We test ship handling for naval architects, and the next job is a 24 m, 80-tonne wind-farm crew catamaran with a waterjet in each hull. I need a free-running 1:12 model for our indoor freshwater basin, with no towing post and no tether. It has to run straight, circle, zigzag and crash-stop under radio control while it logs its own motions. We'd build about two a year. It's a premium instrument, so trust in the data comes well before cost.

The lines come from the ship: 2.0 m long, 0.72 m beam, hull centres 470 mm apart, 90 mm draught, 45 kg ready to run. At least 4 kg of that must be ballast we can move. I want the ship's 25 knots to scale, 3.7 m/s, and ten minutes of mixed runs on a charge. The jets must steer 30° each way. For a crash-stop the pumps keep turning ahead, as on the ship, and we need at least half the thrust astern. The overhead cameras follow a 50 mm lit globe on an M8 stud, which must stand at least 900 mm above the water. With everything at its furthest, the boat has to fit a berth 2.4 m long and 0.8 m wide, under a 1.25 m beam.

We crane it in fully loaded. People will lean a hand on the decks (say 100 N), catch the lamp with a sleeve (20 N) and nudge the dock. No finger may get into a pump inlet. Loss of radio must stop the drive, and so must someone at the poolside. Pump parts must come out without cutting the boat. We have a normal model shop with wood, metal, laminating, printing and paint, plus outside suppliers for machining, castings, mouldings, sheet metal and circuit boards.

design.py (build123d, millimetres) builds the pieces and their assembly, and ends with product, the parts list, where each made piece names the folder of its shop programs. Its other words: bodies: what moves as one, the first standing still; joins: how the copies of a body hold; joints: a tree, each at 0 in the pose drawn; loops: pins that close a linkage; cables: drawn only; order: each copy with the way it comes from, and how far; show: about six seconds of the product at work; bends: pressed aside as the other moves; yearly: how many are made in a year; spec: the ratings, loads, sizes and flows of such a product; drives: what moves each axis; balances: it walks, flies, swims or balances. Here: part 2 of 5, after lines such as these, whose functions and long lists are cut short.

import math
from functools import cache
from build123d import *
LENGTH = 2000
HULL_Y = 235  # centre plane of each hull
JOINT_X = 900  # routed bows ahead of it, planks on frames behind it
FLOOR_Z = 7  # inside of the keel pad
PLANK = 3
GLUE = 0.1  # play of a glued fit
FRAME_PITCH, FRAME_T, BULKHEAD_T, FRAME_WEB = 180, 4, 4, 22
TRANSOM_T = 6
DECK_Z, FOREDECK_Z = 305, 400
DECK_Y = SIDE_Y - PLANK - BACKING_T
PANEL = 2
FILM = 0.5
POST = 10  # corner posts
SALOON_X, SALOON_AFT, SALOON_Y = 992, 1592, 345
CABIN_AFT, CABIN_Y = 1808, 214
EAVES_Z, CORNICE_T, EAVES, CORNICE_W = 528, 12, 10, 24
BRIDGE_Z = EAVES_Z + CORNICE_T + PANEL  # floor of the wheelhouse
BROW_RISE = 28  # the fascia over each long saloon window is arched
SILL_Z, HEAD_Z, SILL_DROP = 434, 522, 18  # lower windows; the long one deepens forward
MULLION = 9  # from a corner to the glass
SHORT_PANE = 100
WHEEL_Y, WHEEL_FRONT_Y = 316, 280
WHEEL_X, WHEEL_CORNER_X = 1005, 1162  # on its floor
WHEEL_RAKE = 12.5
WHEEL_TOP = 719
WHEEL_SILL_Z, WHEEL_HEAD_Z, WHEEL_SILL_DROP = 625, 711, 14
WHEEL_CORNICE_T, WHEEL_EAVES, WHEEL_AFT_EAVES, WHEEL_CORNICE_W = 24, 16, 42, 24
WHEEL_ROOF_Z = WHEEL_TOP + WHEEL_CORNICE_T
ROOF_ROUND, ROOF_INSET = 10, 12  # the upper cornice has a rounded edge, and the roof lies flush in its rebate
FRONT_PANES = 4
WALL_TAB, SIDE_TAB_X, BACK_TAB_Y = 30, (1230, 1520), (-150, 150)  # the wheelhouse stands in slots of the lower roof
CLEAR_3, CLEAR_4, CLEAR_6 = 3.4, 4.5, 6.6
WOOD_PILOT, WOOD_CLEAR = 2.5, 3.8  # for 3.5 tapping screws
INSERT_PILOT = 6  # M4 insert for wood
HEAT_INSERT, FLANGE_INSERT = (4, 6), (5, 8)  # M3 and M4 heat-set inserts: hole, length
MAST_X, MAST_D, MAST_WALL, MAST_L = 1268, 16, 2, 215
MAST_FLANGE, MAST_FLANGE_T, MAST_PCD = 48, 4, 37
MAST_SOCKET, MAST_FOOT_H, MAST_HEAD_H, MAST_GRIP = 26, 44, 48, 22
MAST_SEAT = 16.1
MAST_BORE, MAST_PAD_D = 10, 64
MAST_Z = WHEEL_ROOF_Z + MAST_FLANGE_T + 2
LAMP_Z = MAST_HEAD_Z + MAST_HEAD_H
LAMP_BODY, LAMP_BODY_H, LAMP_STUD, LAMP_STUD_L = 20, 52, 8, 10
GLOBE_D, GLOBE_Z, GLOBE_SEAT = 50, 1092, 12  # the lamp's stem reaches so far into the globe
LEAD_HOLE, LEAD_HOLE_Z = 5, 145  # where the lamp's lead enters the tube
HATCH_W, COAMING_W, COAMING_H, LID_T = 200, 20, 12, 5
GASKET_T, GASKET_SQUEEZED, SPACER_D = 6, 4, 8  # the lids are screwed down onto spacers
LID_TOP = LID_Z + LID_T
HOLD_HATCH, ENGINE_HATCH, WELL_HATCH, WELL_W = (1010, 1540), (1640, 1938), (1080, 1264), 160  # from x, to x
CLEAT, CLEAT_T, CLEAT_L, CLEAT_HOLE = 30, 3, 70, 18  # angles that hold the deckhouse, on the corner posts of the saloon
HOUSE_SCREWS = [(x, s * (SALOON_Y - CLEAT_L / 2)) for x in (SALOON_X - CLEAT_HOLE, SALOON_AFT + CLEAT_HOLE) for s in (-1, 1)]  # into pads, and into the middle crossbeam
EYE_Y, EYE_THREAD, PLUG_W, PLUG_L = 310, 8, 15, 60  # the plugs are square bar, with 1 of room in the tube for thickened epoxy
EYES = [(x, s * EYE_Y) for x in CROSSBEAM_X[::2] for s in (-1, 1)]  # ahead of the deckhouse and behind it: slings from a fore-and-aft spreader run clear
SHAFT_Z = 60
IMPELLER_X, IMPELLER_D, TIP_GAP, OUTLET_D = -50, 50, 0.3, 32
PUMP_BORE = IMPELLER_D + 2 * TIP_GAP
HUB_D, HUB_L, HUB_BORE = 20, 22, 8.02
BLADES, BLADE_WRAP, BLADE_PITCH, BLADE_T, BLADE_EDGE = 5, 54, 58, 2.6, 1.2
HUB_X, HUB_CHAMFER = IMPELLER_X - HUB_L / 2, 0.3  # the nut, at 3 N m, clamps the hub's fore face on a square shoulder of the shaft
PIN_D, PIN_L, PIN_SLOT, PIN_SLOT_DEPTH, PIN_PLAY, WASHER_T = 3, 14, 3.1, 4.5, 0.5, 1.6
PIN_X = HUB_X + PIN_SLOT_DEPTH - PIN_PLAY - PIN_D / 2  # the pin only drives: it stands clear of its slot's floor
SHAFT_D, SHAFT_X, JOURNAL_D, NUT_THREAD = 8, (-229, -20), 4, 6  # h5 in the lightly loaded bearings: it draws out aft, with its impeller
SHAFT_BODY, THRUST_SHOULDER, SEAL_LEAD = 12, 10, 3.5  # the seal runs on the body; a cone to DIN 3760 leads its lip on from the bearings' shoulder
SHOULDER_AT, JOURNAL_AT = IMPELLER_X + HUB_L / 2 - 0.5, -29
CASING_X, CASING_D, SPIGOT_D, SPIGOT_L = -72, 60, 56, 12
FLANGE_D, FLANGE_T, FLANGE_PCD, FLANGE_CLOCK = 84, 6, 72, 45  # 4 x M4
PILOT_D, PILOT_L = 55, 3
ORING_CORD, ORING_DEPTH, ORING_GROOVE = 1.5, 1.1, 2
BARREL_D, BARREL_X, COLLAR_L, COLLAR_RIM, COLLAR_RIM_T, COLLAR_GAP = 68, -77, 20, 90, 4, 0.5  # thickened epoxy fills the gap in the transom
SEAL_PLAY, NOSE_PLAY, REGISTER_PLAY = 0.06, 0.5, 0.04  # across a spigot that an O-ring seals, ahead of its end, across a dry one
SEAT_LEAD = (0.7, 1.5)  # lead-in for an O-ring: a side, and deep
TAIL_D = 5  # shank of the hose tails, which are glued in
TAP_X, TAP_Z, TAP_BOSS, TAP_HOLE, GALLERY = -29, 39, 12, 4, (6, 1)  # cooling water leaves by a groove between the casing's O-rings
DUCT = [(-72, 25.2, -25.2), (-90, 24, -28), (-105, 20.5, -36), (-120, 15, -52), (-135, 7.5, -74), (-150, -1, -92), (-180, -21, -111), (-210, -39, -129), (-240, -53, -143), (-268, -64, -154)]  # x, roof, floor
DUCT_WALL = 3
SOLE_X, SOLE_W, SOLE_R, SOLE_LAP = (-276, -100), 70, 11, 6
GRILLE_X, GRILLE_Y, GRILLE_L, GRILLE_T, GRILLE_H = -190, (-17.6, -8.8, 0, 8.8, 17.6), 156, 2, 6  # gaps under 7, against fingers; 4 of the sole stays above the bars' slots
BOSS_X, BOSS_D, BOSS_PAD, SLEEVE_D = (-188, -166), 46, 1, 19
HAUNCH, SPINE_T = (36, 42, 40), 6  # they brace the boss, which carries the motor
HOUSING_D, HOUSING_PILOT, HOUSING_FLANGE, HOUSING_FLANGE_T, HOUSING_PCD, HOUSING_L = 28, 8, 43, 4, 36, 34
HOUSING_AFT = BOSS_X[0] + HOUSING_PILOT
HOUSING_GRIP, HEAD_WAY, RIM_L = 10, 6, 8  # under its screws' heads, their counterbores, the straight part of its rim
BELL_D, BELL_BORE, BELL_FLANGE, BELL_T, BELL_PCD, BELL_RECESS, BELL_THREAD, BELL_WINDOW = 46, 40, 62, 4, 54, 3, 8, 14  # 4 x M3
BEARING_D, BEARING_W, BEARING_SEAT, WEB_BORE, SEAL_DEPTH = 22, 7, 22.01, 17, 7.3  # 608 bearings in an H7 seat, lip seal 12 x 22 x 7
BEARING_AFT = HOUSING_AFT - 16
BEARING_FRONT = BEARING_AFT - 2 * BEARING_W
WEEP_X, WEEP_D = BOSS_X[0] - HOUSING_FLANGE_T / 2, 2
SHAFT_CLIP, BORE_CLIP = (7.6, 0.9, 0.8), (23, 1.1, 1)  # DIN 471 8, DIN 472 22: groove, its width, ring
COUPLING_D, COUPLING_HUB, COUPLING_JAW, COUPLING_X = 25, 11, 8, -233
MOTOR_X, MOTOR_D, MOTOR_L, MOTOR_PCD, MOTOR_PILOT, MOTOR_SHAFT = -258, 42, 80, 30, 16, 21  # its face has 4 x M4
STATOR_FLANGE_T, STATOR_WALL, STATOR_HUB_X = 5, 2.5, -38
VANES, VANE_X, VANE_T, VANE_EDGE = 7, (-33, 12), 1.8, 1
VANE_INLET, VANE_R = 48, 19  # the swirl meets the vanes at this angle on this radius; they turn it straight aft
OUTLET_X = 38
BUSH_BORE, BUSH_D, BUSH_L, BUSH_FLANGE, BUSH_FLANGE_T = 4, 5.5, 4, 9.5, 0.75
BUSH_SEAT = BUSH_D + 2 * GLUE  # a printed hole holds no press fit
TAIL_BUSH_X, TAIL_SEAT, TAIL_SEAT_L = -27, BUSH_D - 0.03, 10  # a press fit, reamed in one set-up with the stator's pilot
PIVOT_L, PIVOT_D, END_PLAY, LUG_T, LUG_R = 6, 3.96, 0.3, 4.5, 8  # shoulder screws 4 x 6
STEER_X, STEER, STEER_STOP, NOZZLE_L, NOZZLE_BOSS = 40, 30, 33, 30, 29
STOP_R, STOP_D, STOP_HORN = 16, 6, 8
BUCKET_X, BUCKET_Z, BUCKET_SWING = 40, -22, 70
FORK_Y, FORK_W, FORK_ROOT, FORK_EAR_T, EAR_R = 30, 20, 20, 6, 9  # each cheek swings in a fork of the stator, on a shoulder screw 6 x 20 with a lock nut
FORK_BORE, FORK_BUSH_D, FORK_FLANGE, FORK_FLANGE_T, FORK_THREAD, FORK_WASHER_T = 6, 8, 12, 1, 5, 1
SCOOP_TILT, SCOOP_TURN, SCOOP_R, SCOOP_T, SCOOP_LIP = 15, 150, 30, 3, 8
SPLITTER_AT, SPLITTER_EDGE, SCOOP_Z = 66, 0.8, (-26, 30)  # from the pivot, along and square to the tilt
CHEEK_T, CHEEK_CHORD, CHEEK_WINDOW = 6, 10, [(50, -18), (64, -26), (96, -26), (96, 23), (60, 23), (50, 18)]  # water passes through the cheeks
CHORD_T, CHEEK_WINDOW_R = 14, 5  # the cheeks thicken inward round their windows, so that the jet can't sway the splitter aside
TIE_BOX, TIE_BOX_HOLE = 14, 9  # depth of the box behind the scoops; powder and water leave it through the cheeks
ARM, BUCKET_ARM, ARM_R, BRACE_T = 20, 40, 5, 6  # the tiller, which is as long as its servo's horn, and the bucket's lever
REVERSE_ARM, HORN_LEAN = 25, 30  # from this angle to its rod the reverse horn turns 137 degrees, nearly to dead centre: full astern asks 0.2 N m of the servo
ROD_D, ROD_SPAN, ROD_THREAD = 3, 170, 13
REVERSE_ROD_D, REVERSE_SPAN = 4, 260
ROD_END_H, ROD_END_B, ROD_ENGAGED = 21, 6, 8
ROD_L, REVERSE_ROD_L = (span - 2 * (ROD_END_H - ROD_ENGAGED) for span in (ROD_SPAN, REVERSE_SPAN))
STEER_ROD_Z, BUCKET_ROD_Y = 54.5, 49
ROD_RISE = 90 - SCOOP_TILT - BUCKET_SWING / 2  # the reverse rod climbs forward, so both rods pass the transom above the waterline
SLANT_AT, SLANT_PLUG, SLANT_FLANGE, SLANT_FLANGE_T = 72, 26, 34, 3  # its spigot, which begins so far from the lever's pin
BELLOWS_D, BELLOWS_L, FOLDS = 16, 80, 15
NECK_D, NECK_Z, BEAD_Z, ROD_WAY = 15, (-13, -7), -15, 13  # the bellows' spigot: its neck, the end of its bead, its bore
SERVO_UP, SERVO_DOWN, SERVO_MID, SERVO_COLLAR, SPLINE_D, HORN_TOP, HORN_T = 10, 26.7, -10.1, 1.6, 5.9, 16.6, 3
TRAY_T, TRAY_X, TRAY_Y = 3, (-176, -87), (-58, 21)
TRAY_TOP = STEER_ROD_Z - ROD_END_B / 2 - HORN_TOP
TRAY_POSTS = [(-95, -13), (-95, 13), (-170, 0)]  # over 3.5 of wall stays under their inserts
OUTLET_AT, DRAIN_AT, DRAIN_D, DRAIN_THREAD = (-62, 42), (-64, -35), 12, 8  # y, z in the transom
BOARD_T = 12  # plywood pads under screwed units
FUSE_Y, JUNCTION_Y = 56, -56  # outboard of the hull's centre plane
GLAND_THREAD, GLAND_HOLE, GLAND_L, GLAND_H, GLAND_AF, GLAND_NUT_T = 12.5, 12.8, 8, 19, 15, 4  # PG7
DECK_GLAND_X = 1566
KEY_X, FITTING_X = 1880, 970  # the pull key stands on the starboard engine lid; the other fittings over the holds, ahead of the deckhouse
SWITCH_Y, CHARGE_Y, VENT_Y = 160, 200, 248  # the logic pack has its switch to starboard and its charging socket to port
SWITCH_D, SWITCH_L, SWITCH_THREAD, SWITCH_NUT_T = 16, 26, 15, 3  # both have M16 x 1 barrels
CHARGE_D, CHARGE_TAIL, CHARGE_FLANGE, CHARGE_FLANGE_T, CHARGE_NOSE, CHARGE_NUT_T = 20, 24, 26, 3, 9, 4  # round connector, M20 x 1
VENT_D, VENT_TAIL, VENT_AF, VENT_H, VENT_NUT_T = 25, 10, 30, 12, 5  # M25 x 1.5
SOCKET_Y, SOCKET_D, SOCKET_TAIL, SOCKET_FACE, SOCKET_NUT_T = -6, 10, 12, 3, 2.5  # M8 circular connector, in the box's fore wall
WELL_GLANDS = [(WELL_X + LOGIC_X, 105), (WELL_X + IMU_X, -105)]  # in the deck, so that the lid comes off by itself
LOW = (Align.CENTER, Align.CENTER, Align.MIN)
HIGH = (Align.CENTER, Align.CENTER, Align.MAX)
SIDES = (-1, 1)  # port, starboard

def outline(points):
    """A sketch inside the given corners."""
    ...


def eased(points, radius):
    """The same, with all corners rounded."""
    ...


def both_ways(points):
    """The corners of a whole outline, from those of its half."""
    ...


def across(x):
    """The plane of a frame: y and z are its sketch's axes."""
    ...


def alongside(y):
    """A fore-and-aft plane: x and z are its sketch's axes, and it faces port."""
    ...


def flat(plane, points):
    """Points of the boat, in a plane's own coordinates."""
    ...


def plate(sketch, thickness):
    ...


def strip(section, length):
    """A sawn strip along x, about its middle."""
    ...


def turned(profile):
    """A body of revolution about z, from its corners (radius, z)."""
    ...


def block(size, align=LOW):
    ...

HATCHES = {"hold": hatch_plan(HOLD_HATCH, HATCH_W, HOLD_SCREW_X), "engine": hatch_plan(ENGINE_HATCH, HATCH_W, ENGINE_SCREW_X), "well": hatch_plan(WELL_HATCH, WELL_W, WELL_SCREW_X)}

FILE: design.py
DECK_GLANDS = [*[(DECK_GLAND_X, s * (HULL_Y + JUNCTION_Y)) for s in SIDES], *WELL_GLANDS]
SWITCH_AT, LOGIC_SOCKET_AT = (FITTING_X, SWITCH_Y), (FITTING_X, -SWITCH_Y)
CHARGE_SOCKETS, VENTS = ([(FITTING_X, s * y) for s in SIDES] for y in (CHARGE_Y, VENT_Y))


def hatch_places(name):
    x = sum(HATCHES[name][0]) / 2
    return [Pos(x, y, 0) for y in ((0,) if name == "well" else (-HULL_Y, HULL_Y))]


def hatch_sketch(name, inset):
    (x0, x1), width, _ = HATCHES[name]
    with BuildSketch() as shape:
        RectangleRounded(x1 - x0 - 2 * inset, width - 2 * inset, COAMING_W + 4 - inset)
    return shape.sketch


def hatch_layer(name, thickness, hole, ring=True):
    with BuildSketch() as blank:
        add(hatch_sketch(name, 0))
        if ring:
            add(hatch_sketch(name, COAMING_W), mode=Mode.SUBTRACT)
        with Locations(*HATCHES[name][2]):
            Circle(hole / 2, mode=Mode.SUBTRACT)
    return plate(blank.sketch, thickness)


def make_main_deck():
    with BuildSketch() as blank:
        add(outline([(x, y) for y, x in both_ways([(DECK_Y, JOINT_X + BULKHEAD_T), (DECK_Y, LENGTH - PLANK - 1)])]))
        for name in HATCHES:
            with Locations(*hatch_places(name)):
                add(hatch_sketch(name, COAMING_W), mode=Mode.SUBTRACT)
        fittings = [(places, d + 0.3) for places, d in (([SWITCH_AT], SWITCH_D), ([LOGIC_SOCKET_AT], SOCKET_D), (CHARGE_SOCKETS, CHARGE_D), (VENTS, VENT_D))]
        for places, d in ((HOUSE_SCREWS[:2], INSERT_PILOT), (HOUSE_SCREWS[2:], CLEAR_4), (EYES, EYE_THREAD + 1), (DECK_GLANDS, GLAND_HOLE), *fittings):
            with Locations(*places):
                Circle(d / 2, mode=Mode.SUBTRACT)
    return plate(blank.sketch, PLANK)


def make_hold_coaming():
    return hatch_layer("hold", COAMING_H, INSERT_PILOT)


def make_engine_coaming():
    return hatch_layer("engine", COAMING_H, INSERT_PILOT)


def make_well_coaming():
    return hatch_layer("well", COAMING_H, INSERT_PILOT)


def make_hold_gasket():
    return hatch_layer("hold", GASKET_T, SPACER_D)


def make_engine_gasket():
    return hatch_layer("engine", GASKET_T, SPACER_D)


def make_well_gasket():
    return hatch_layer("well", GASKET_T, SPACER_D)


def make_hold_lid():
    return hatch_layer("hold", LID_T, CLEAR_4, ring=False)


def make_engine_lid():
    return hatch_layer("engine", LID_T, CLEAR_4, ring=False)


def make_key_lid():
    with BuildPart() as lid:
        add(make_engine_lid())
        with Locations((KEY_X - sum(ENGINE_HATCH) / 2, 0)):
            Hole((SWITCH_D + 0.3) / 2)
    return lid.part


def make_well_lid():
    return hatch_layer("well", LID_T, CLEAR_4, ring=False)


# ================================================================ deckhouse
def panel(u0, u1, v0, v1, thickness=PANEL):
    return plate(outline([(u0, v0), (u1, v0), (u1, v1), (u0, v1)]), thickness)


def pane(corners):
    """A window of black film, with its corners eased."""
    return plate(eased(corners, 2), FILM)


def square_pane(width, low, high):
    return pane([(-width / 2, low), (width / 2, low), (width / 2, high), (-width / 2, high)])


def make_saloon_side():
    return panel(SALOON_X, SALOON_AFT, DECK_Z, EAVES_Z)


def make_saloon_front():
    return panel(PANEL - SALOON_Y, SALOON_Y - PANEL, DECK_Z, EAVES_Z)


def make_saloon_back():
    """One wall right across, with a doorway into the cabin for the cables."""
    with BuildSketch() as blank:
        with Locations((0, DECK_Z)):
            Rectangle(2 * (SALOON_Y - PANEL), EAVES_Z - DECK_Z, align=(Align.CENTER, Align.MIN))
            RectangleRounded(2 * (CABIN_Y - 2 * POST), 2 * (EAVES_Z - DECK_Z - 4 * POST), 20, mode=Mode.SUBTRACT)
    return plate(blank.sketch, PANEL)


def make_cabin_side():
    """It steps over the engine hatch."""
    step_x, step_z = ENGINE_HATCH[0] - 2, LID_TOP + 1
    return plate(outline([(SALOON_AFT, DECK_Z), (step_x, DECK_Z), (step_x, step_z), (CABIN_AFT, step_z), (CABIN_AFT, EAVES_Z), (SALOON_AFT, EAVES_Z)]), PANEL)


def make_cabin_back():
    step_y, step_z = HULL_Y - HATCH_W / 2 - 2, LID_TOP + 1
    return plate(outline(both_ways([(step_y, DECK_Z), (step_y, step_z), (CABIN_Y - PANEL, step_z), (CABIN_Y - PANEL, EAVES_Z)])), PANEL)


def lower_plan(out):
    """Plan of saloon and cabin, grown by out."""
    half = [(SALOON_Y + out, SALOON_X - out), (SALOON_Y + out, SALOON_AFT + out), (CABIN_Y + out, SALOON_AFT + out), (CABIN_Y + out, CABIN_AFT + out)]
    return eased([(x, y) for y, x in both_ways(half)], 4)


def make_lower_cornice():
    with BuildSketch() as blank:
        add(lower_plan(EAVES))
        add(lower_plan(EAVES - CORNICE_W), mode=Mode.SUBTRACT)
    return plate(blank.sketch, CORNICE_T)


def make_lower_roof():
    with BuildSketch() as blank:
        add(lower_plan(EAVES))
        with Locations(((WHEEL_X + SALOON_AFT) / 2, 0)):  # open under the wheelhouse
            RectangleRounded(SALOON_AFT - WHEEL_X - 60, 2 * WHEEL_FRONT_Y - 40, 30, mode=Mode.SUBTRACT)
        with Locations(*[(x, s * (WHEEL_Y - PANEL / 2)) for x in SIDE_TAB_X for s in SIDES]):
            Rectangle(WALL_TAB + 2 * GLUE, PANEL + 2 * GLUE, mode=Mode.SUBTRACT)
        with Locations(*[(SALOON_AFT - PANEL / 2, y) for y in BACK_TAB_Y]):
            Rectangle(PANEL + 2 * GLUE, WALL_TAB + 2 * GLUE, mode=Mode.SUBTRACT)
    return plate(blank.sketch, PANEL)


def make_saloon_brow():
    with BuildSketch() as blank:
        with BuildLine():
            Polyline((SALOON_X, BRIDGE_Z), (SALOON_X, EAVES_Z), (SALOON_AFT, EAVES_Z), (SALOON_AFT, BRIDGE_Z))
            ThreePointArc((SALOON_AFT, BRIDGE_Z), ((SALOON_X + SALOON_AFT) / 2, BRIDGE_Z + BROW_RISE), (SALOON_X, BRIDGE_Z))
        make_face()
    return plate(blank.sketch, PANEL)


RAKE = math.tan(math.radians(WHEEL_RAKE))
RAKE_WAY = Vector(-RAKE, 0, 1).normalized()
WHEEL_H = WHEEL_TOP - BRIDGE_Z
CORNER_WAY = Vector(WHEEL_CORNER_X - WHEEL_X, WHEEL_Y - WHEEL_FRONT_Y, 0)
CORNER_PLANE = Plane((WHEEL_X, WHEEL_FRONT_Y, BRIDGE_Z), CORNER_WAY, CORNER_WAY.cross(RAKE_WAY))  # outer face; the wall lies behind it
FRONT_PLANE = Plane((WHEEL_X, 0, BRIDGE_Z), (0, 1, 0), Vector(0, 1, 0).cross(RAKE_WAY))


def raked(x, y, z):
    """The point at height z on the raked line that starts at x, y on the wheelhouse floor."""
    return (x - RAKE * (z - BRIDGE_Z), y, z)


def on_corner(along, z):
    """A point on the angled wall, at a distance from its front post."""
    foot = Vector(WHEEL_X, WHEEL_FRONT_Y, 0) + CORNER_WAY.normalized() * along
    return raked(foot.X, foot.Y, z)


def tabbed_wall(corners, tabs):
    with BuildSketch() as blank:
        add(outline(corners))
        with Locations(*[(at, BRIDGE_Z) for at in tabs]):
            Rectangle(WALL_TAB, 2 * PANEL)
    return plate(blank.sketch, PANEL)


def make_wheelhouse_side():
    return tabbed_wall([(WHEEL_CORNER_X, BRIDGE_Z), (SALOON_AFT, BRIDGE_Z), (SALOON_AFT, WHEEL_TOP), raked(WHEEL_CORNER_X, 0, WHEEL_TOP)[::2]], SIDE_TAB_X)


def make_wheelhouse_corner():
    end, top = CORNER_WAY.length - 0.5, WHEEL_TOP - GLUE
    return plate(outline(flat(CORNER_PLANE, [on_corner(0, BRIDGE_Z), on_corner(end, BRIDGE_Z), on_corner(end, top), on_corner(0, top)])), PANEL)


def make_wheelhouse_front():
    half = WHEEL_FRONT_Y - PANEL
    return panel(-half, half, 0, WHEEL_H / RAKE_WAY.Z - PANEL * RAKE)


def make_wheelhouse_back():
    return tabbed_wall(both_ways([(WHEEL_Y - PANEL, BRIDGE_Z), (WHEEL_Y - PANEL, WHEEL_TOP)]), BACK_TAB_Y)


def upper_plan(out, aft):
    """Plan of the wheelhouse under its roof, grown by out and lengthened aft."""
    shift = RAKE * WHEEL_H
    half = [(WHEEL_FRONT_Y + 0.8 * out, WHEEL_X - shift - out), (WHEEL_Y + out, WHEEL_CORNER_X - shift), (WHEEL_Y + out, SALOON_AFT + aft)]
    return eased([(x, y) for y, x in both_ways(half)], 12)


def roof_plan(play=0):
    return upper_plan(WHEEL_EAVES - ROOF_INSET + play, WHEEL_AFT_EAVES - ROOF_INSET + play)


def make_upper_cornice():
    """A ring that carries the roof, with a beam across it for the mast."""
    with BuildSketch() as blank:
        add(upper_plan(WHEEL_EAVES, WHEEL_AFT_EAVES))
        add(upper_plan(WHEEL_EAVES - WHEEL_CORNICE_W, WHEEL_EAVES - WHEEL_CORNICE_W), mode=Mode.SUBTRACT)
        with Locations((MAST_X, 0)):
            Rectangle(WHEEL_CORNICE_W, 2 * WHEEL_Y)
            Circle(MAST_PAD_D / 2)
        fillet([v for v in blank.vertices() if abs(abs(v.X - MAST_X) - WHEEL_CORNICE_W / 2) < 1], 12)
        add(mast_holes(WOOD_PILOT), mode=Mode.SUBTRACT)
    with BuildPart() as cornice:
        extrude(blank.sketch, amount=WHEEL_CORNICE_T, dir=(0, 0, 1))
        fillet(cornice.faces().sort_by(Axis.Z)[-1].outer_wire().edges(), ROOF_ROUND)
        with BuildSketch(Plane.XY.offset(WHEEL_CORNICE_T - PANEL)):
            add(roof_plan(2 * GLUE))
        extrude(amount=PANEL, mode=Mode.SUBTRACT)
    return cornice.part


def make_upper_roof():
    with BuildSketch() as blank:
        add(roof_plan())
        add(mast_holes(WOOD_CLEAR), mode=Mode.SUBTRACT)
    return plate(blank.sketch, PANEL)


def mast_holes(d):
    with BuildSketch() as holes:
        with Locations((MAST_X, 0)):
            Circle(MAST_BORE / 2)
            with PolarLocations(MAST_PCD / 2, 3, start_angle=60):
                Circle(d / 2)
    return holes.sketch


def make_saloon_window():
    x0, x1 = SALOON_X + MULLION, SALOON_AFT - MULLION
    return pane([(x0, SILL_Z - SILL_DROP), (x1, SILL_Z), (x1, HEAD_Z), (x0, HEAD_Z)])


def make_shoulder_window():
    return square_pane(SALOON_Y - CABIN_Y - 2 * MULLION, SILL_Z, HEAD_Z)


def make_cabin_window():
    return square_pane(CABIN_AFT - SALOON_AFT - 2 * MULLION, SILL_Z, HEAD_Z)


def make_cabin_back_window():
    return square_pane(SHORT_PANE, SILL_Z, HEAD_Z)


SALOON_PANE_PITCH = (2 * SALOON_Y - MULLION) / FRONT_PANES
WHEEL_PANE_PITCH = (2 * WHEEL_FRONT_Y - MULLION) / FRONT_PANES


def make_saloon_front_window():
    return square_pane(SALOON_PANE_PITCH - MULLION, SILL_Z - SILL_DROP, HEAD_Z)


def make_wheelhouse_window():
    x0, x1 = WHEEL_CORNER_X + MULLION - 2, SALOON_AFT - MULLION
    return pane([raked(x0, 0, WHEEL_SILL_Z - WHEEL_SILL_DROP)[::2], (x1, WHEEL_SILL_Z), (x1, WHEEL_HEAD_Z), raked(x0, 0, WHEEL_HEAD_Z)[::2]])


def make_corner_window():
    low, near, far = WHEEL_SILL_Z - WHEEL_SILL_DROP, MULLION - 2, CORNER_WAY.length - MULLION + 2
    return pane(flat(CORNER_PLANE, [on_corner(near, low), on_corner(far, low), on_corner(far, WHEEL_HEAD_Z), on_corner(near, WHEEL_HEAD_Z)]))


def make_wheelhouse_back_window():
    return square_pane(SHORT_PANE, WHEEL_SILL_Z, WHEEL_HEAD_Z)


def make_wheelhouse_front_window():
    slant = lambda z: (z - BRIDGE_Z) / RAKE_WAY.Z
    return square_pane(WHEEL_PANE_PITCH - MULLION, slant(WHEEL_SILL_Z - WHEEL_SILL_DROP), slant(WHEEL_HEAD_Z))


POST_Z = LID_TOP + 3
RAKED_POST_L = WHEEL_H - 6
RAKED_PLACE = Location(Plane(raked(WHEEL_X, 0, BRIDGE_Z + WHEEL_H / 2), RAKE_WAY, RAKE_WAY.cross(Vector(0, 1, 0))))  # its z points forward
CORNER_RUN = Vector(WHEEL_Y - WHEEL_FRONT_Y, -(WHEEL_CORNER_X - WHEEL_X) * RAKE_WAY.Z)  # the angled wall, seen down the rake


def raked_post(corner, one, other):
    """Section of a post inside the corner of two walls that run off in the given directions."""
    one, other = one.normalized(), other.normalized()
    inward = (one + other).normalized()
    root = corner + inward * PANEL / abs(inward.cross(one).Z)
    return [tuple(p)[:2] for p in (root, root + one * POST, root + one * POST + inward * 0.7 * POST, root + other * POST + inward * 0.7 * POST, root + other * POST)]


FRONT_POST = raked_post(Vector(WHEEL_FRONT_Y, 0), Vector(-1, 0), CORNER_RUN)
SIDE_POST = raked_post(Vector(WHEEL_FRONT_Y, 0) + CORNER_RUN, -CORNER_RUN, Vector(0, -1))


def make_saloon_post():
    return block((POST, POST, EAVES_Z - DECK_Z))


def make_cabin_post():  # it ends over the engine lid
    return block((POST, POST, EAVES_Z - POST_Z))


def make_wheelhouse_post():
    return block((POST, POST, WHEEL_H))


def make_front_post():
    return strip(FRONT_POST, RAKED_POST_L)


def make_side_post():
    return strip(SIDE_POST, RAKED_POST_L)


def make_house_cleat():
    """An angle with its heel on the origin.."""
    with BuildPart() as cleat:
        with BuildSketch(Plane.XZ):
            add(outline([(0, 0), (CLEAT, 0), (CLEAT, CLEAT_T), (CLEAT_T, CLEAT_T), (CLEAT_T, CLEAT), (0, CLEAT)]))
        extrude(amount=CLEAT_L / 2, both=True)
        with Locations((CLEAT_HOLE, 0, CLEAT_T)):
            Hole(CLEAR_4 / 2)
    return cleat.part


# ================================================================ mast
LEAD_IN = 0.5
FOOT_FLOOR = MAST_Z - WHEEL_ROOF_Z
FOOT_OUTSIDE = [(MAST_SOCKET / 2 - 1, MAST_FOOT_H), (MAST_SOCKET / 2, MAST_FOOT_H - 1), (MAST_SOCKET / 2, MAST_FLANGE_T), (MAST_FLANGE / 2 - LEAD_IN, MAST_FLANGE_T), (MAST_FLANGE / 2, MAST_FLANGE_T - LEAD_IN), (MAST_FLANGE / 2, 0)]
FOOT_INSIDE = [(MAST_SEAT / 2 + LEAD_IN, MAST_FOOT_H), (MAST_SEAT / 2, MAST_FOOT_H - LEAD_IN), (MAST_SEAT / 2, FOOT_FLOOR), (MAST_BORE / 2 + 1, FOOT_FLOOR), (MAST_BORE / 2 + 1, 0)]
HEAD_OUTSIDE = [(MAST_SOCKET / 2 - 3, 0), (MAST_SOCKET / 2, 10), (MAST_SOCKET / 2, MAST_HEAD_H)]
HEAD_INSIDE = [(MAST_SEAT / 2 + LEAD_IN, 0), (MAST_SEAT / 2, LEAD_IN), (MAST_SEAT / 2, MAST_GRIP), (MAST_BORE / 2 + 1, MAST_GRIP), (MAST_BORE / 2 + 1, MAST_HEAD_H - 12), (LAMP_STUD / 2, MAST_HEAD_H - 12), (LAMP_STUD / 2, MAST_HEAD_H)]
FOOT_SCREW_Z, HEAD_SCREW_Z = 30, 15


def make_mast_foot():
    with BuildPart() as foot:
        add(turned(FOOT_OUTSIDE + FOOT_INSIDE[::-1]))
        with PolarLocations(MAST_PCD / 2, 3, start_angle=60):
            Hole(WOOD_CLEAR / 2)
        with Locations(across(0) * Pos(0, FOOT_SCREW_Z)):
            Cylinder(2, MAST_SOCKET, align=LOW, mode=Mode.SUBTRACT)  # M4
    return foot.part


def make_mast_tube():
    with BuildPart() as tube:
        Cylinder(MAST_D / 2, MAST_L, align=LOW)
        Hole(MAST_D / 2 - MAST_WALL)
        with Locations(across(0) * Pos(0, LEAD_HOLE_Z)):
            Cylinder(LEAD_HOLE / 2, MAST_D, align=LOW, mode=Mode.SUBTRACT)
    return tube.part


def make_mast_head():
    with BuildPart() as head:
        add(turned(HEAD_OUTSIDE + HEAD_INSIDE[::-1]))
        with Locations(across(0) * Pos(0, HEAD_SCREW_Z)):
            Cylinder(2, MAST_SOCKET, align=LOW, mode=Mode.SUBTRACT)  # M4
    return head.part


def make_lamp_holder():
    r, top = LAMP_BODY / 2, GLOBE_Z - GLOBE_D / 2 - LAMP_Z + GLOBE_SEAT
    return turned([(0, -LAMP_STUD_L), (LAMP_STUD / 2, -LAMP_STUD_L), (LAMP_STUD / 2, 0), (r, 0), (r, LAMP_BODY_H - 5), (r + 1.5, LAMP_BODY_H - 5), (r + 1.5, LAMP_BODY_H + 2), (3, LAMP_BODY_H + 4), (3, top), (0, top)])


def make_lamp_globe():
    with BuildPart() as globe:
        Sphere(GLOBE_D / 2)
        with Locations((0, 0, GLOBE_SEAT - GLOBE_D / 2)):
            Cylinder(3, GLOBE_SEAT + 1, align=HIGH, mode=Mode.SUBTRACT)
    return globe.part


# ================================================================ waterjet
# Turned pieces lie about z, which runs aft from the transom; their y points up.
FLANGE_HOLES = [(FLANGE_PCD / 2 * math.cos(a), FLANGE_PCD / 2 * math.sin(a)) for k in range(4) for a in [math.radians(FLANGE_CLOCK + 90 * k)]]
HOUSING_HOLES = [(a * HOUSING_PCD / math.sqrt(8), b * HOUSING_PCD / math.sqrt(8)) for a in SIDES for b in SIDES]
MOTOR_HOLES = [(a * MOTOR_PCD / math.sqrt(8), b * MOTOR_PCD / math.sqrt(8)) for a in SIDES for b in SIDES]
BELL_HOLES = [(a * BELL_PCD / math.sqrt(8), b * BELL_PCD / math.sqrt(8)) for a in SIDES for b in SIDES]
RAISED_BUCKET = Pos(BUCKET_X, 0, BUCKET_Z) * Rot(0, -BUCKET_SWING, 0)
LEVER_PIN = (RAISED_BUCKET * Rot(0, -SCOOP_TILT, 0) * Pos(BUCKET_ARM, BUCKET_ROD_Y)).position
STEER_ROD, BUCKET_ROD = Pos(STEER_X, -ARM, STEER_ROD_Z), Pos(LEVER_PIN) * Rot(0, ROD_RISE, 0) * Rot(-90, 0, 0)  # at their after pins: x runs aft along the rod, z along the pin
ROD_SEATS = [Location(across(0)) * Pos(-ARM, STEER_ROD_Z), BUCKET_ROD * Location(across(-SLANT_AT))]  # of the bellows
SLANT_WAY = (BUCKET_ROD_Y, ROD_SEATS[1].position.Z + (ROD_SEATS[1].position.X + TRANSOM_T / 2) * math.tan(math.radians(ROD_RISE)))
SLANT_PLACE = Location(across(0)) * Pos(*SLANT_WAY)
STEER_SERVO = Location(Plane((STEER_X - ROD_SPAN, -2 * ARM, TRAY_TOP), (-1, 0, 0), (0, 0, 1)))
BUCKET_SERVO = Pos((BUCKET_ROD * Pos(-REVERSE_SPAN, 0) * Rot(0, 0, -HORN_LEAN) * Pos(REVERSE_ARM, 0, ROD_END_B / 2 + HORN_TOP)).position) * Rot(90, 0, 0)
BEARER_PLACE = BUCKET_SERVO * Pos(SERVO_MID, 0, -TRAY_T - BOARD_T)
BEARER_Z = SHAFT_Z + BEARER_PLACE.position.Z


def transom_holes():
    """y from the hull's centre plane, z, diameter."""
    holes = [((0, 0), FLANGE_D + 2 * COLLAR_GAP), (OUTLET_AT, TAIL_D + GLUE), (DRAIN_AT, DRAIN_D + 2 * GLUE), ((-ARM, STEER_ROD_Z), BELLOWS_D + 2 * GLUE), (SLANT_WAY, SLANT_PLUG + 4 * GLUE)]
    return [(y, SHAFT_Z + z, d) for (y, z), d in holes]


def duct(wall):
    """The water's way up from the keel, grown by wall."""
    with BuildPart() as way:
        for x, roof, floor in DUCT:
            with BuildSketch(across(x)):
                with Locations((0, (roof + floor) / 2)):
                    Ellipse((roof - floor) / 2 + 1.25 * wall + 0.01, PUMP_BORE / 2 + wall, rotation=-90)
        loft()
    return way.part


DUCT_SEATS = [  # bore, from x, to x: of the casing's barrel and spigot, and of the bearing housing's pilot
    (CASING_D + SEAL_PLAY, CASING_X + SPIGOT_L, 0), (SPIGOT_D + SEAL_PLAY, CASING_X - NOSE_PLAY, CASING_X + SPIGOT_L), (HOUSING_D + REGISTER_PLAY, BOSS_X[0], HOUSING_AFT + NOSE_PLAY),
]


def intake_duct(stock):
    """The pump's body, from the grille to the transom, with so much stock in its three seats and on its two end faces."""
    keel, floor, front = -SHAFT_Z, FLOOR_Z - SHAFT_Z, BOSS_X[0] + BOSS_PAD
    middle, length = sum(SOLE_X) / 2, SOLE_X[1] - SOLE_X[0]
    rounds = (
        (BARREL_X, 0, BARREL_D), (-COLLAR_L, stock, FLANGE_D), (-TRANSOM_T - COLLAR_RIM_T, -TRANSOM_T, COLLAR_RIM),
        (BOSS_X[0] - stock, front, HOUSING_FLANGE), (front, BOSS_X[1], BOSS_D), (BOSS_X[1], BOSS_X[1] + 32, SLEEVE_D),
    )
    with BuildPart() as intake:
        add(duct(DUCT_WALL))
        for x0, x1, d in rounds:  # barrel and collar, the boss for the bearing housing, and the shaft's sleeve
            with Locations(across(x0)):
                Cylinder(d / 2, x1 - x0, align=LOW)
        with Locations((front + BOSS_PAD, 0, 0)):
            Box(*HAUNCH, align=(Align.MIN, Align.CENTER, Align.MAX))
        with BuildSketch(Plane.XZ):
            add(outline([(BOSS_X[1] - 1, 0), (BARREL_X + 1, 0), (BARREL_X + 1, CASING_D / 2), (BOSS_X[1] - 1, BOSS_D / 2 - 1)]))
        extrude(amount=SPINE_T / 2, both=True)
        with Locations(*[(x, y, TRAY_TOP - TRAY_T) for x, y in TRAY_POSTS]):
            Cylinder(4.8, TRAY_TOP - TRAY_T, align=HIGH)
        with Locations((TAP_X, 0, TAP_Z)):
            Cylinder(TAP_BOSS / 2, TAP_Z - CASING_D / 2, align=HIGH)
        split(bisect_by=Plane.XY.offset(keel))
        for z, height, lap in ((keel, FLOOR_Z, 0), (floor, DUCT_WALL, SOLE_LAP)):  # flush sole, and the flange that is bonded to the floor
            with BuildSketch(Plane.XY.offset(z)):
                with Locations((middle, 0)):
                    RectangleRounded(length + 2 * lap, SOLE_W + 2 * lap, SOLE_R + lap)
            extrude(amount=height)
        add(duct(0), mode=Mode.SUBTRACT)
        with Locations(*[(GRILLE_X, y, keel) for y in GRILLE_Y]):  # slots for the guard bars
            Box(GRILLE_L + 2 * GLUE, GRILLE_T + 2 * GLUE, GRILLE_H, align=LOW, mode=Mode.SUBTRACT)
        for (d, x0, x1), way in zip(DUCT_SEATS, (1, 1, -1)):
            with Locations(Plane((x1 + stock if way > 0 else x0 - stock, 0, 0), z_dir=(way, 0, 0))):
                Cylinder(d / 2 - stock, x1 - x0, align=HIGH, mode=Mode.SUBTRACT)
                Cone(d / 2 - stock, d / 2 - stock + SEAT_LEAD[0], SEAT_LEAD[1], align=HIGH, mode=Mode.SUBTRACT)
        with Locations(across(BOSS_X[0] - stock)):
            Cylinder(SHAFT_BODY / 2 + 0.6, 70, align=LOW, mode=Mode.SUBTRACT)
            with Locations(*HOUSING_HOLES):
                Cylinder(HEAT_INSERT[0] / 2, HEAT_INSERT[1] + 1.5 + stock, align=LOW, mode=Mode.SUBTRACT)
        with Locations(across(stock)), Locations(*FLANGE_HOLES):
            Hole(FLANGE_INSERT[0] / 2, FLANGE_INSERT[1] + 2.5 + stock)
        with Locations(*[(x, y, TRAY_TOP - TRAY_T) for x, y in TRAY_POSTS]):
            Hole(HEAT_INSERT[0] / 2, HEAT_INSERT[1] + 1)
        with Locations((TAP_X, 0, TAP_Z)):
            Hole(TAIL_D / 2 + GLUE, TAP_BOSS)  # for the cooling water
    return intake.part


def make_intake_duct():
    return intake_duct(0)


def make_guard_bar():
    return block((GRILLE_L, GRILLE_T, GRILLE_H))

def o_ring_grooves(part_d, places):
    """The rings that O-ring grooves take out of a diameter."""
    with BuildPart() as grooves:
        with Locations(*[(0, 0, z) for z in places]):
            Cylinder(part_d / 2 + 1, ORING_GROOVE)
            Cylinder(part_d / 2 - ORING_DEPTH, ORING_GROOVE, mode=Mode.SUBTRACT)
    return grooves.part


CASING_OUTSIDE = [(SPIGOT_D / 2 - LEAD_IN, CASING_X), (SPIGOT_D / 2, CASING_X + 1), (SPIGOT_D / 2, CASING_X + SPIGOT_L), (CASING_D / 2, CASING_X + SPIGOT_L + 4), (CASING_D / 2, 0), (FLANGE_D / 2 - LEAD_IN, 0), (FLANGE_D / 2, LEAD_IN), (FLANGE_D / 2, FLANGE_T)]
CASING_INSIDE = [(PILOT_D / 2 + LEAD_IN, FLANGE_T), (PILOT_D / 2, FLANGE_T - LEAD_IN), (PILOT_D / 2, FLANGE_T - PILOT_L), (PUMP_BORE / 2, FLANGE_T - PILOT_L), (PUMP_BORE / 2, CASING_X)]
SPIGOT_RING_X, CASING_RING_X, HOUSING_RING_X = CASING_X + 6, -COLLAR_L / 2, HOUSING_AFT - HOUSING_PILOT / 2


def make_impeller_casing():
    with BuildPart() as casing:
        add(turned(CASING_OUTSIDE + CASING_INSIDE))
        add(o_ring_grooves(SPIGOT_D, [SPIGOT_RING_X]), mode=Mode.SUBTRACT)
        add(o_ring_grooves(CASING_D, [CASING_RING_X]), mode=Mode.SUBTRACT)
        with Locations(*FLANGE_HOLES):
            Hole(CLEAR_4 / 2)
        with Locations((0, 0, TAP_X)):  # groove and hole for the cooling water
            add(sleeve(CASING_D + 2, CASING_D - 2 * GALLERY[1], -GALLERY[0] / 2, GALLERY[0] / 2), mode=Mode.SUBTRACT)
        with Locations(Plane((0, 0, TAP_X), z_dir=(0, 1, 0))):
            Cylinder(TAP_HOLE / 2, CASING_D, align=LOW, mode=Mode.SUBTRACT)
    return casing.part


HOUSING_FRONT = HOUSING_AFT - HOUSING_L
BELL_X = HOUSING_FRONT - BELL_RECESS  # where the bell's flange bears
HOUSING_RIM = [(BELL_FLANGE / 2 - LEAD_IN, BELL_X), (BELL_FLANGE / 2, BELL_X + LEAD_IN), (BELL_FLANGE / 2, BELL_X + RIM_L)]
HOUSING_NOSE = [(HOUSING_D / 2 - LEAD_IN, HOUSING_AFT), (HOUSING_D / 2, HOUSING_AFT - 1), (HOUSING_D / 2, BOSS_X[0]), (HOUSING_FLANGE / 2, BOSS_X[0]), (HOUSING_FLANGE / 2, BOSS_X[0] - HOUSING_FLANGE_T), HOUSING_RIM[-1]]
BELL_SEAT = [(BELL_D / 2 + LEAD_IN, BELL_X), (BELL_D / 2, BELL_X + LEAD_IN), (BELL_D / 2, HOUSING_FRONT)]
BEARING_BORE = [*BELL_SEAT, (BEARING_SEAT / 2 + LEAD_IN, HOUSING_FRONT), (BEARING_SEAT / 2, HOUSING_FRONT + 1), (BEARING_SEAT / 2, BEARING_AFT), (WEB_BORE / 2, BEARING_AFT), (WEB_BORE / 2, HOUSING_AFT - SEAL_DEPTH)]
SEAL_BORE = [(BEARING_D / 2 + 0.3, HOUSING_AFT), (BEARING_D / 2, HOUSING_AFT - 1), (BEARING_D / 2, HOUSING_AFT - SEAL_DEPTH), (WEB_BORE / 2, HOUSING_AFT - SEAL_DEPTH)]


def make_bearing_housing():
    with BuildPart() as housing:
        add(turned(HOUSING_RIM + HOUSING_NOSE[-2::-1] + SEAL_BORE + BEARING_BORE[-2::-1]))
        add(o_ring_grooves(HOUSING_D, [HOUSING_RING_X]), mode=Mode.SUBTRACT)
        with Locations((0, 0, BEARING_FRONT)):
            Cylinder(BORE_CLIP[0] / 2, BORE_CLIP[1], align=HIGH, mode=Mode.SUBTRACT)
        with Locations(*[(x, y, BOSS_X[0]) for x, y in HOUSING_HOLES]):
            Hole(CLEAR_3 / 2, HOUSING_GRIP)
        with Locations(*[(x, y, BOSS_X[0] - HOUSING_GRIP) for x, y in HOUSING_HOLES]):
            Cylinder(HEAD_WAY / 2, HOUSING_L, align=HIGH, mode=Mode.SUBTRACT)
        with Locations(*[(x, y, BELL_X) for x, y in BELL_HOLES]):
            Cylinder(1.5, BELL_THREAD, align=LOW, mode=Mode.SUBTRACT)  # M3
            Cylinder(1.25, BELL_THREAD + 1, align=LOW, mode=Mode.SUBTRACT)
        with Locations(Plane((0, 0, WEEP_X), z_dir=(0, -1, 0))):  # what passes the seal drains off before the bearings
            Cylinder(WEEP_D / 2, HOUSING_FLANGE, align=LOW, mode=Mode.SUBTRACT)
    return housing.part


BELL_END, WINDOW_X = HOUSING_FRONT - NOSE_PLAY, COUPLING_X - (COUPLING_JAW + COUPLING_HUB) / 2
BELL_BODY = [(BELL_D / 2 - LEAD_IN, MOTOR_X), (BELL_D / 2, MOTOR_X + LEAD_IN), (BELL_D / 2, BELL_X - BELL_T), (BELL_FLANGE / 2 - LEAD_IN, BELL_X - BELL_T), (BELL_FLANGE / 2, BELL_X - BELL_T + LEAD_IN), (BELL_FLANGE / 2, BELL_X)]
BELL_SPIGOT = [(BELL_D / 2 - LEAD_IN, BELL_END), ((BELL_D - REGISTER_PLAY) / 2, BELL_END - LEAD_IN), ((BELL_D - REGISTER_PLAY) / 2, BELL_X), BELL_BODY[-1]]
BELL_INSIDE = [(BELL_BORE / 2 + LEAD_IN, BELL_END), (BELL_BORE / 2, BELL_END - LEAD_IN), (BELL_BORE / 2, MOTOR_X + BELL_T), ((MOTOR_PILOT + REGISTER_PLAY) / 2, MOTOR_X + BELL_T), ((MOTOR_PILOT + REGISTER_PLAY) / 2, MOTOR_X)]


def make_motor_bell():
    """It centres the motor on the bearing housing."""
    with BuildPart() as bell:
        add(turned(BELL_BODY + BELL_SPIGOT[-2::-1] + BELL_INSIDE))
        for places, z, d in ((BELL_HOLES, BELL_X, CLEAR_3), (MOTOR_HOLES, MOTOR_X + BELL_T, CLEAR_4)):
            with Locations(*[(x, y, z) for x, y in places]):
                Hole(d / 2, BELL_T)
        with Locations(Plane((0, 0, WINDOW_X), z_dir=(0, 1, 0))):  # for the coupling's clamp screw, and as a drain
            Cylinder(BELL_WINDOW / 2, BELL_FLANGE, mode=Mode.SUBTRACT)
    return bell.part


SHAFT_TAIL = [(JOURNAL_D / 2 - 0.4, SHAFT_X[1]), (JOURNAL_D / 2 - 0.02, SHAFT_X[1] - 0.6), (JOURNAL_D / 2 - 0.02, JOURNAL_AT), (NUT_THREAD / 2 - 0.7, JOURNAL_AT), (NUT_THREAD / 2, JOURNAL_AT - 0.7), (NUT_THREAD / 2, SHOULDER_AT), (SHAFT_D / 2 - 0.6, SHOULDER_AT), (SHAFT_D / 2, SHOULDER_AT - 1.6), (SHAFT_D / 2, HUB_X), (SHAFT_BODY / 2 - 0.2, HUB_X), (SHAFT_BODY / 2, HUB_X - 0.2)]
SHAFT_HEAD = [(SHAFT_D / 2 - LEAD_IN, SHAFT_X[0]), (SHAFT_D / 2, SHAFT_X[0] + LEAD_IN), (SHAFT_D / 2, BEARING_AFT), (THRUST_SHOULDER / 2, BEARING_AFT), (SHAFT_BODY / 2, BEARING_AFT + SEAL_LEAD)]
SHAFT_GROOVE = BEARING_FRONT - SHAFT_CLIP[1] / 2
RELIEF_D, RELIEF_W = 4.6, 2


def make_pump_shaft():
    with BuildPart() as shaft:
        add(turned([(0, SHAFT_X[1]), *SHAFT_TAIL, *SHAFT_HEAD[::-1], (0, SHAFT_X[0])]))
        for z, d, width in ((SHAFT_GROOVE, *SHAFT_CLIP[:2]), (SHOULDER_AT + RELIEF_W / 2, RELIEF_D, RELIEF_W)):
            with Locations((0, 0, z)):
                Cylinder(SHAFT_D, width, mode=Mode.SUBTRACT)
                Cylinder(d / 2, width)
        with Locations(across(0) * Pos(0, PIN_X)):
            Cylinder(PIN_D / 2 - 0.01, 2 * SHAFT_D, mode=Mode.SUBTRACT)
    return shaft.part


def blade_faces(angle):
    """Fore and aft face of a blade along the axis, at an angle from its middle."""
    half = (BLADE_T - (BLADE_T - BLADE_EDGE) * (2 * angle / BLADE_WRAP) ** 2) / 2
    return -BLADE_PITCH * angle / 360 - half, -BLADE_PITCH * angle / 360 + half


def make_impeller():
    """About its own middle; turning about +z, it drives the water toward +z."""
    with BuildPart() as blade:
        for k in range(7):
            angle = BLADE_WRAP * (k / 6 - 0.5)
            with BuildSketch(Plane.XZ.rotated((0, 0, angle))):
                add(outline([(r, blade_faces(angle)[face]) for r, face in ((HUB_D / 2 - 1, 0), (IMPELLER_D / 2 + 1, 0), (IMPELLER_D / 2 + 1, 1), (HUB_D / 2 - 1, 1))]))
        loft()
    with BuildPart() as impeller:
        Cylinder(HUB_D / 2, HUB_L)
        with PolarLocations(0, BLADES):
            add(blade.part)
        Cylinder(IMPELLER_D / 2, 2 * HUB_L, mode=Mode.INTERSECT)
        Hole(HUB_BORE / 2)
        with Locations((0, 0, -HUB_L / 2)):
            Cone(HUB_BORE / 2 + HUB_CHAMFER, HUB_BORE / 2, HUB_CHAMFER, align=LOW, mode=Mode.SUBTRACT)
            Box(2 * HUB_D, PIN_SLOT, 2 * PIN_SLOT_DEPTH, mode=Mode.SUBTRACT)  # slot for the drive pin
    return impeller.part


LUG_Z = NOZZLE_BOSS + END_PLAY + BUSH_FLANGE_T
CHEEK_Y = FORK_Y + FORK_EAR_T + END_PLAY + FORK_FLANGE_T


def revolved_aft(draw):
    """A body of revolution about x, from the lines that draw makes in the plane of x and radius."""
    with BuildPart() as part:
        with BuildSketch():
            with BuildLine():
                draw()
            make_face()
        revolve(axis=Axis.X)
    return part.part


def guide_vane():
    """Cambered from the swirl's angle at its fore edge to straight aft; ahead of the pilot its tip clears the casing."""
    length, root, tip = VANE_X[1] - VANE_X[0], HUB_D / 2 - 2, PUMP_BORE / 2 + 2
    with BuildPart() as vane:
        for k in range(11):
            left = 1 - k / 10
            twist = math.tan(math.radians(VANE_INLET)) / VANE_R * left  # radians a millimetre
            half = lambda r: (VANE_T - (VANE_T - VANE_EDGE) * (2 * left - 1) ** 2) / 2 * math.hypot(1, r * twist)
            with BuildSketch(across(VANE_X[1] - length * left) * Rot(0, 0, -math.degrees(twist * length * left / 2))):
                add(outline(both_ways([(half(root), root), (half(tip), tip)])))
        loft()
        step_x, free, fast = FLANGE_T - PILOT_L + 0.7, PUMP_BORE / 2 - TIP_GAP, PUMP_BORE / 2 + 1
        add(revolved_aft(lambda: Polyline((STATOR_HUB_X, 0), (STATOR_HUB_X, free), (step_x, free), (step_x, fast), (OUTLET_X, fast), (OUTLET_X, 0), close=True)), mode=Mode.INTERSECT)
    return vane.part


def stator_body(stock):
    """Flange, guide vanes, hub and outlet, with the nozzle's lugs and the bucket's forks; so much stock is on the pilot and the flange's face."""
    face, bore, mouth, hub = FLANGE_T + STATOR_FLANGE_T, PUMP_BORE / 2, OUTLET_D / 2, HUB_D / 2
    pilot_x, pilot_r = FLANGE_T - PILOT_L + 0.2, (PILOT_D - REGISTER_PLAY) / 2 + stock
    seat, outside, low, high = FLANGE_T - stock, FORK_Y + FORK_W, BUCKET_Z - EAR_R, BUCKET_Z + EAR_R

    def water():
        Polyline((face, bore), (pilot_x - 1, bore), (pilot_x - 1, 0), (OUTLET_X + 1, 0), (OUTLET_X + 1, mouth), (OUTLET_X, mouth))
        Spline((face, bore), (OUTLET_X, mouth), tangents=[(1, -0.1), (1, -0.12)])

    def bowl():
        Polyline((face, bore + STATOR_WALL), (face, FLANGE_D / 2), (seat, FLANGE_D / 2), (seat, pilot_r), (pilot_x, pilot_r), (pilot_x, 0), (OUTLET_X, 0), (OUTLET_X, mouth + STATOR_WALL))
        Spline((face, bore + STATOR_WALL), (OUTLET_X, mouth + STATOR_WALL), tangents=[(1, -0.1), (1, -0.12)])

    def cone():
        Polyline((2, hub), (STATOR_HUB_X, hub), (STATOR_HUB_X, 7), (TAIL_BUSH_X, 7), (TAIL_BUSH_X, 0), (30, 0), (30, 1))
        TangentArc((2, hub), (30, 1), tangent=(1, 0))

    with BuildPart() as stator:
        add(revolved_aft(bowl))
        for s in SIDES:
            with BuildSketch(Plane.XY.offset(s * LUG_Z)):  # nozzle lugs
                with Locations((STEER_X, 0)):
                    Circle(LUG_R)
                    Rectangle(STEER_X - FLANGE_T - 1, 2 * LUG_R, align=(Align.MAX, Align.CENTER))
                    for way in SIDES * (s < 0):  # the stops
                        turn = math.radians(STEER_STOP) + math.asin((STOP_D + STOP_HORN) / 2 / STOP_R)
                        SlotCenterPoint((STOP_R / 2 * math.cos(turn), way * STOP_R / 2 * math.sin(turn)), (0, 0), STOP_HORN)
                    Circle(BUSH_SEAT / 2, mode=Mode.SUBTRACT)
            extrude(amount=s * LUG_T)
            with BuildSketch(Plane.XZ):  # their webs
                add(outline([(face - 1, s * 20), (STEER_X - 14, s * 20), (STEER_X - 14, s * (LUG_Z + 1)), (face - 1, s * (LUG_Z + 1))]))
            extrude(amount=2, both=True)
            with BuildSketch(across(FLANGE_T + 1)):  # root of the fork, which reaches round the flange screw to the bowl
                add(outline([(s * y, z) for y, z in ((FORK_Y, low), (outside, low), (outside, high), (FORK_Y + FORK_EAR_T, EAR_R), (mouth, EAR_R), (mouth, BUCKET_Z + 3), (FORK_Y, BUCKET_Z + 3))]))
            extrude(amount=FORK_ROOT - FLANGE_T - 1, dir=(1, 0, 0))
            for y in (FORK_Y, outside - FORK_EAR_T):  # its ears
                with BuildSketch(alongside(s * y)):
                    with Locations((BUCKET_X, BUCKET_Z)):
                        Circle(EAR_R)
                        Rectangle(BUCKET_X - FORK_ROOT, 2 * EAR_R, align=(Align.MAX, Align.CENTER))
                extrude(amount=FORK_EAR_T, dir=(0, s, 0))
        add(revolved_aft(water), mode=Mode.SUBTRACT)
        add(revolved_aft(cone))
        with Locations(*[Rot(360 * k / VANES, 0, 0) for k in range(VANES)]):
            add(guide_vane())
        with Locations(across(face)), Locations(*FLANGE_HOLES):
            Cylinder(CLEAR_4 / 2, face - seat, align=HIGH, mode=Mode.SUBTRACT)
    return stator.part


def make_stator():
    with BuildPart() as stator:
        add(stator_body(0))
        with Locations(across(TAIL_BUSH_X)):
            Cylinder(TAIL_SEAT / 2, TAIL_SEAT_L, align=LOW, mode=Mode.SUBTRACT)
        with Locations(*[Plane((BUCKET_X, s * FORK_Y, BUCKET_Z), z_dir=(0, s, 0)) for s in SIDES]):
            Cylinder(FORK_BORE / 2, FORK_W, align=LOW, mode=Mode.SUBTRACT)
    return stator.part


def make_steering_nozzle():
    """About its pivot."""
    bell, throat, wall = OUTLET_D / 2 + 4.5, OUTLET_D / 2 + 1, STATOR_WALL
    tiller, seat = NOZZLE_BOSS - 6, STEER_ROD_Z - ROD_END_B / 2
    with BuildPart() as nozzle:
        add(revolved_aft(lambda: Polyline((0, 0), (0, bell + wall), (20, throat + wall), (NOZZLE_L, throat + wall), (NOZZLE_L, 0), close=True)))
        with BuildSketch():  # the sides are cut back to swing past the outlet
            add(outline([(0, 0), (9, 30), (-1, 30), (-1, -30), (9, -30)]))
        extrude(amount=NOZZLE_BOSS, both=True, mode=Mode.SUBTRACT)
        with BuildSketch():  # pivot bosses, faired into the pipe
            Circle(5.5)
            with Locations((STOP_R, 0)):
                Circle(STOP_D / 2 + 0.5)
            make_hull()
        extrude(amount=NOZZLE_BOSS, both=True)
        with Locations((STOP_R, 0, 1 - NOZZLE_BOSS)):
            Cylinder(STOP_D / 2, LUG_Z + LUG_T - NOZZLE_BOSS + 1, align=HIGH)
        with BuildSketch(Plane.XY.offset(tiller)):  # tiller
            SlotCenterPoint((0, -ARM / 2), (0, 0), 2 * ARM_R)
        extrude(amount=5.5)
        with Locations((0, -ARM, tiller)):
            Cylinder(ARM_R, seat - tiller, align=LOW)
        with BuildSketch(alongside(-ARM)):  # its brace to the pipe
            add(outline([(0, tiller), (0, seat - 3), (4, seat - 3), (NOZZLE_L - 4, 4), (NOZZLE_L - 4, 0), (10, 0)]))
        extrude(amount=BRACE_T / 2, both=True)
        add(revolved_aft(lambda: Polyline((-8, 0), (-8, bell), (0, bell), (20, throat), (NOZZLE_L, throat), (NOZZLE_L, 0), close=True)), mode=Mode.SUBTRACT)
        Hole(HEAT_INSERT[0] / 2)
        with Locations((0, -ARM, seat)):
            Hole(HEAT_INSERT[0] / 2, HEAT_INSERT[1] + 1.5)
    return nozzle.part


def make_reverse_bucket():
    """About its pivot, lowered: a splitter parts the jet between two scoops. A closed box behind them carries the lever's moment across."""
    tilt, turn = Rot(0, -SCOOP_TILT, 0), math.radians(SCOOP_TURN)
    middle, outer, (low, high) = SCOOP_R + SPLITTER_EDGE / 2, SCOOP_R + SCOOP_T, SCOOP_Z
    centres, back, top, foot = [(SPLITTER_AT, s * middle) for s in SIDES], SPLITTER_AT + outer + TIE_BOX, high + SCOOP_T, low - CHEEK_CHORD
    wedge = [(middle, SPLITTER_AT), (middle - 2 * outer * math.cos(turn), SPLITTER_AT + 2 * outer * math.sin(turn)), (middle + outer, back)]
    knee, seat, outside = SPLITTER_AT - CHEEK_CHORD, BUCKET_ROD_Y - ROD_END_B / 2, CHEEK_Y + CHEEK_T
    nozzle_room = [(CHEEK_Y, -2 * EAR_R), (CHEEK_Y, BUCKET_ARM), (outside - CHORD_T, knee)]
    with BuildPart() as bucket:
        for s in SIDES:
            with BuildSketch(Plane(tilt * Location(alongside(s * outside)))):  # cheeks
                add(outline([(0, EAR_R - 1), (knee, top), (back, top), (back, foot), (knee, foot), (0, 1 - EAR_R)]))
                Circle(EAR_R)
                add(eased(CHEEK_WINDOW, CHEEK_WINDOW_R), mode=Mode.SUBTRACT)
                with Locations((back - (TIE_BOX + SCOOP_T) / 2, (low + top) / 2)), GridLocations(0, 2 * TIE_BOX_HOLE, 1, 3):
                    Circle(TIE_BOX_HOLE / 2, mode=Mode.SUBTRACT)
            extrude(amount=CHORD_T, dir=(0, -s, 0))
        with BuildSketch(Plane(tilt)):  # they are thin beside the nozzle and in the forks
            add(outline([(x, y) for y, x in both_ways(nozzle_room)]))
        extrude(amount=top - foot, both=True, mode=Mode.SUBTRACT)
        for wall, r, mode in ((0, SCOOP_R + SCOOP_T / 2, Mode.ADD), (SCOOP_T, SCOOP_R + SCOOP_T / 3, Mode.SUBTRACT)):  # the box, and its hollow
            with BuildSketch(Plane(tilt * Pos(0, 0, low + wall))):
                with Locations((SPLITTER_AT, 0)):
                    Rectangle(back - wall - SPLITTER_AT, 2 * CHEEK_Y, align=(Align.MIN, Align.CENTER))
                with Locations(*centres):
                    Circle(r, mode=Mode.SUBTRACT)
            extrude(amount=top - low - 2 * wall, mode=mode)
        with BuildSketch(Plane(tilt * Pos(0, 0, low))):  # scoops
            with Locations(*centres):
                Circle(outer)
                Circle(SCOOP_R, mode=Mode.SUBTRACT)
            add(outline([(x, y) for y, x in both_ways(wedge)]), mode=Mode.INTERSECT)
        extrude(amount=top - low)
        with BuildSketch(Plane(tilt * Pos(0, 0, high))):  # the lips that keep the water down
            with Locations(*centres):
                Circle(SCOOP_R + SCOOP_T / 2)
            split(bisect_by=Plane.YZ.offset(SPLITTER_AT + SCOOP_R - SCOOP_LIP))
        extrude(amount=SCOOP_T)
        with Locations(tilt * Location(Plane((BUCKET_ARM, seat, 0), z_dir=(0, 1, 0)))):  # the lever's pin
            Cylinder(ARM_R, seat - outside, align=HIGH)
            Hole(HEAT_INSERT[0] / 2, HEAT_INSERT[1] + 1)
        with Locations(Plane.XZ):
            Hole(FORK_BUSH_D / 2 + GLUE)
    return bucket.part


def make_pushrod():
    with BuildPart() as rod:
        Cylinder(ROD_D / 2, ROD_L)
    return rod.part


REVERSE_ROD_END = [(r, REVERSE_ROD_L / 2 - back) for r, back in ((ROD_D / 2 - 0.4, 0), (ROD_D / 2, 0.4), (ROD_D / 2, ROD_THREAD + 1), (REVERSE_ROD_D / 2, ROD_THREAD + 2))]


def make_reverse_rod():
    """The jet loads it as a strut; its ends are turned down to M3."""
    half = [(0, REVERSE_ROD_L / 2), *REVERSE_ROD_END]
    return turned([*half, *[(r, -z) for r, z in half[::-1]]])


DRAIN_OUTSIDE = [(DRAIN_D / 2 - LEAD_IN, -TRANSOM_T - 1), (DRAIN_D / 2, -TRANSOM_T - 1 + LEAD_IN), (DRAIN_D / 2, 0), (DRAIN_D / 2 + 2, 0), (DRAIN_D / 2 + 2, 1.5)]


def make_drain_bush():
    return turned([(DRAIN_THREAD / 2, -TRANSOM_T - 1), *DRAIN_OUTSIDE, (DRAIN_THREAD / 2, 1.5)])


SPIGOT_OUTSIDE = [(BELLOWS_D / 2 - LEAD_IN, BEAD_Z), (BELLOWS_D / 2, BEAD_Z + 1), (BELLOWS_D / 2, 0), (BELLOWS_D / 2 + 2, 0), (BELLOWS_D / 2 + 2, 1.5)]


def make_bellows_spigot():
    """Bonded in from outside, so that the water seats its flange; the bellows is tied on behind its bead."""
    with BuildPart() as spigot:
        add(turned([(ROD_WAY / 2, BEAD_Z), *SPIGOT_OUTSIDE, (ROD_WAY / 2, SPIGOT_OUTSIDE[-1][1])]))
        add(sleeve(BELLOWS_D + 2, NECK_D, *NECK_Z), mode=Mode.SUBTRACT)
    return spigot.part
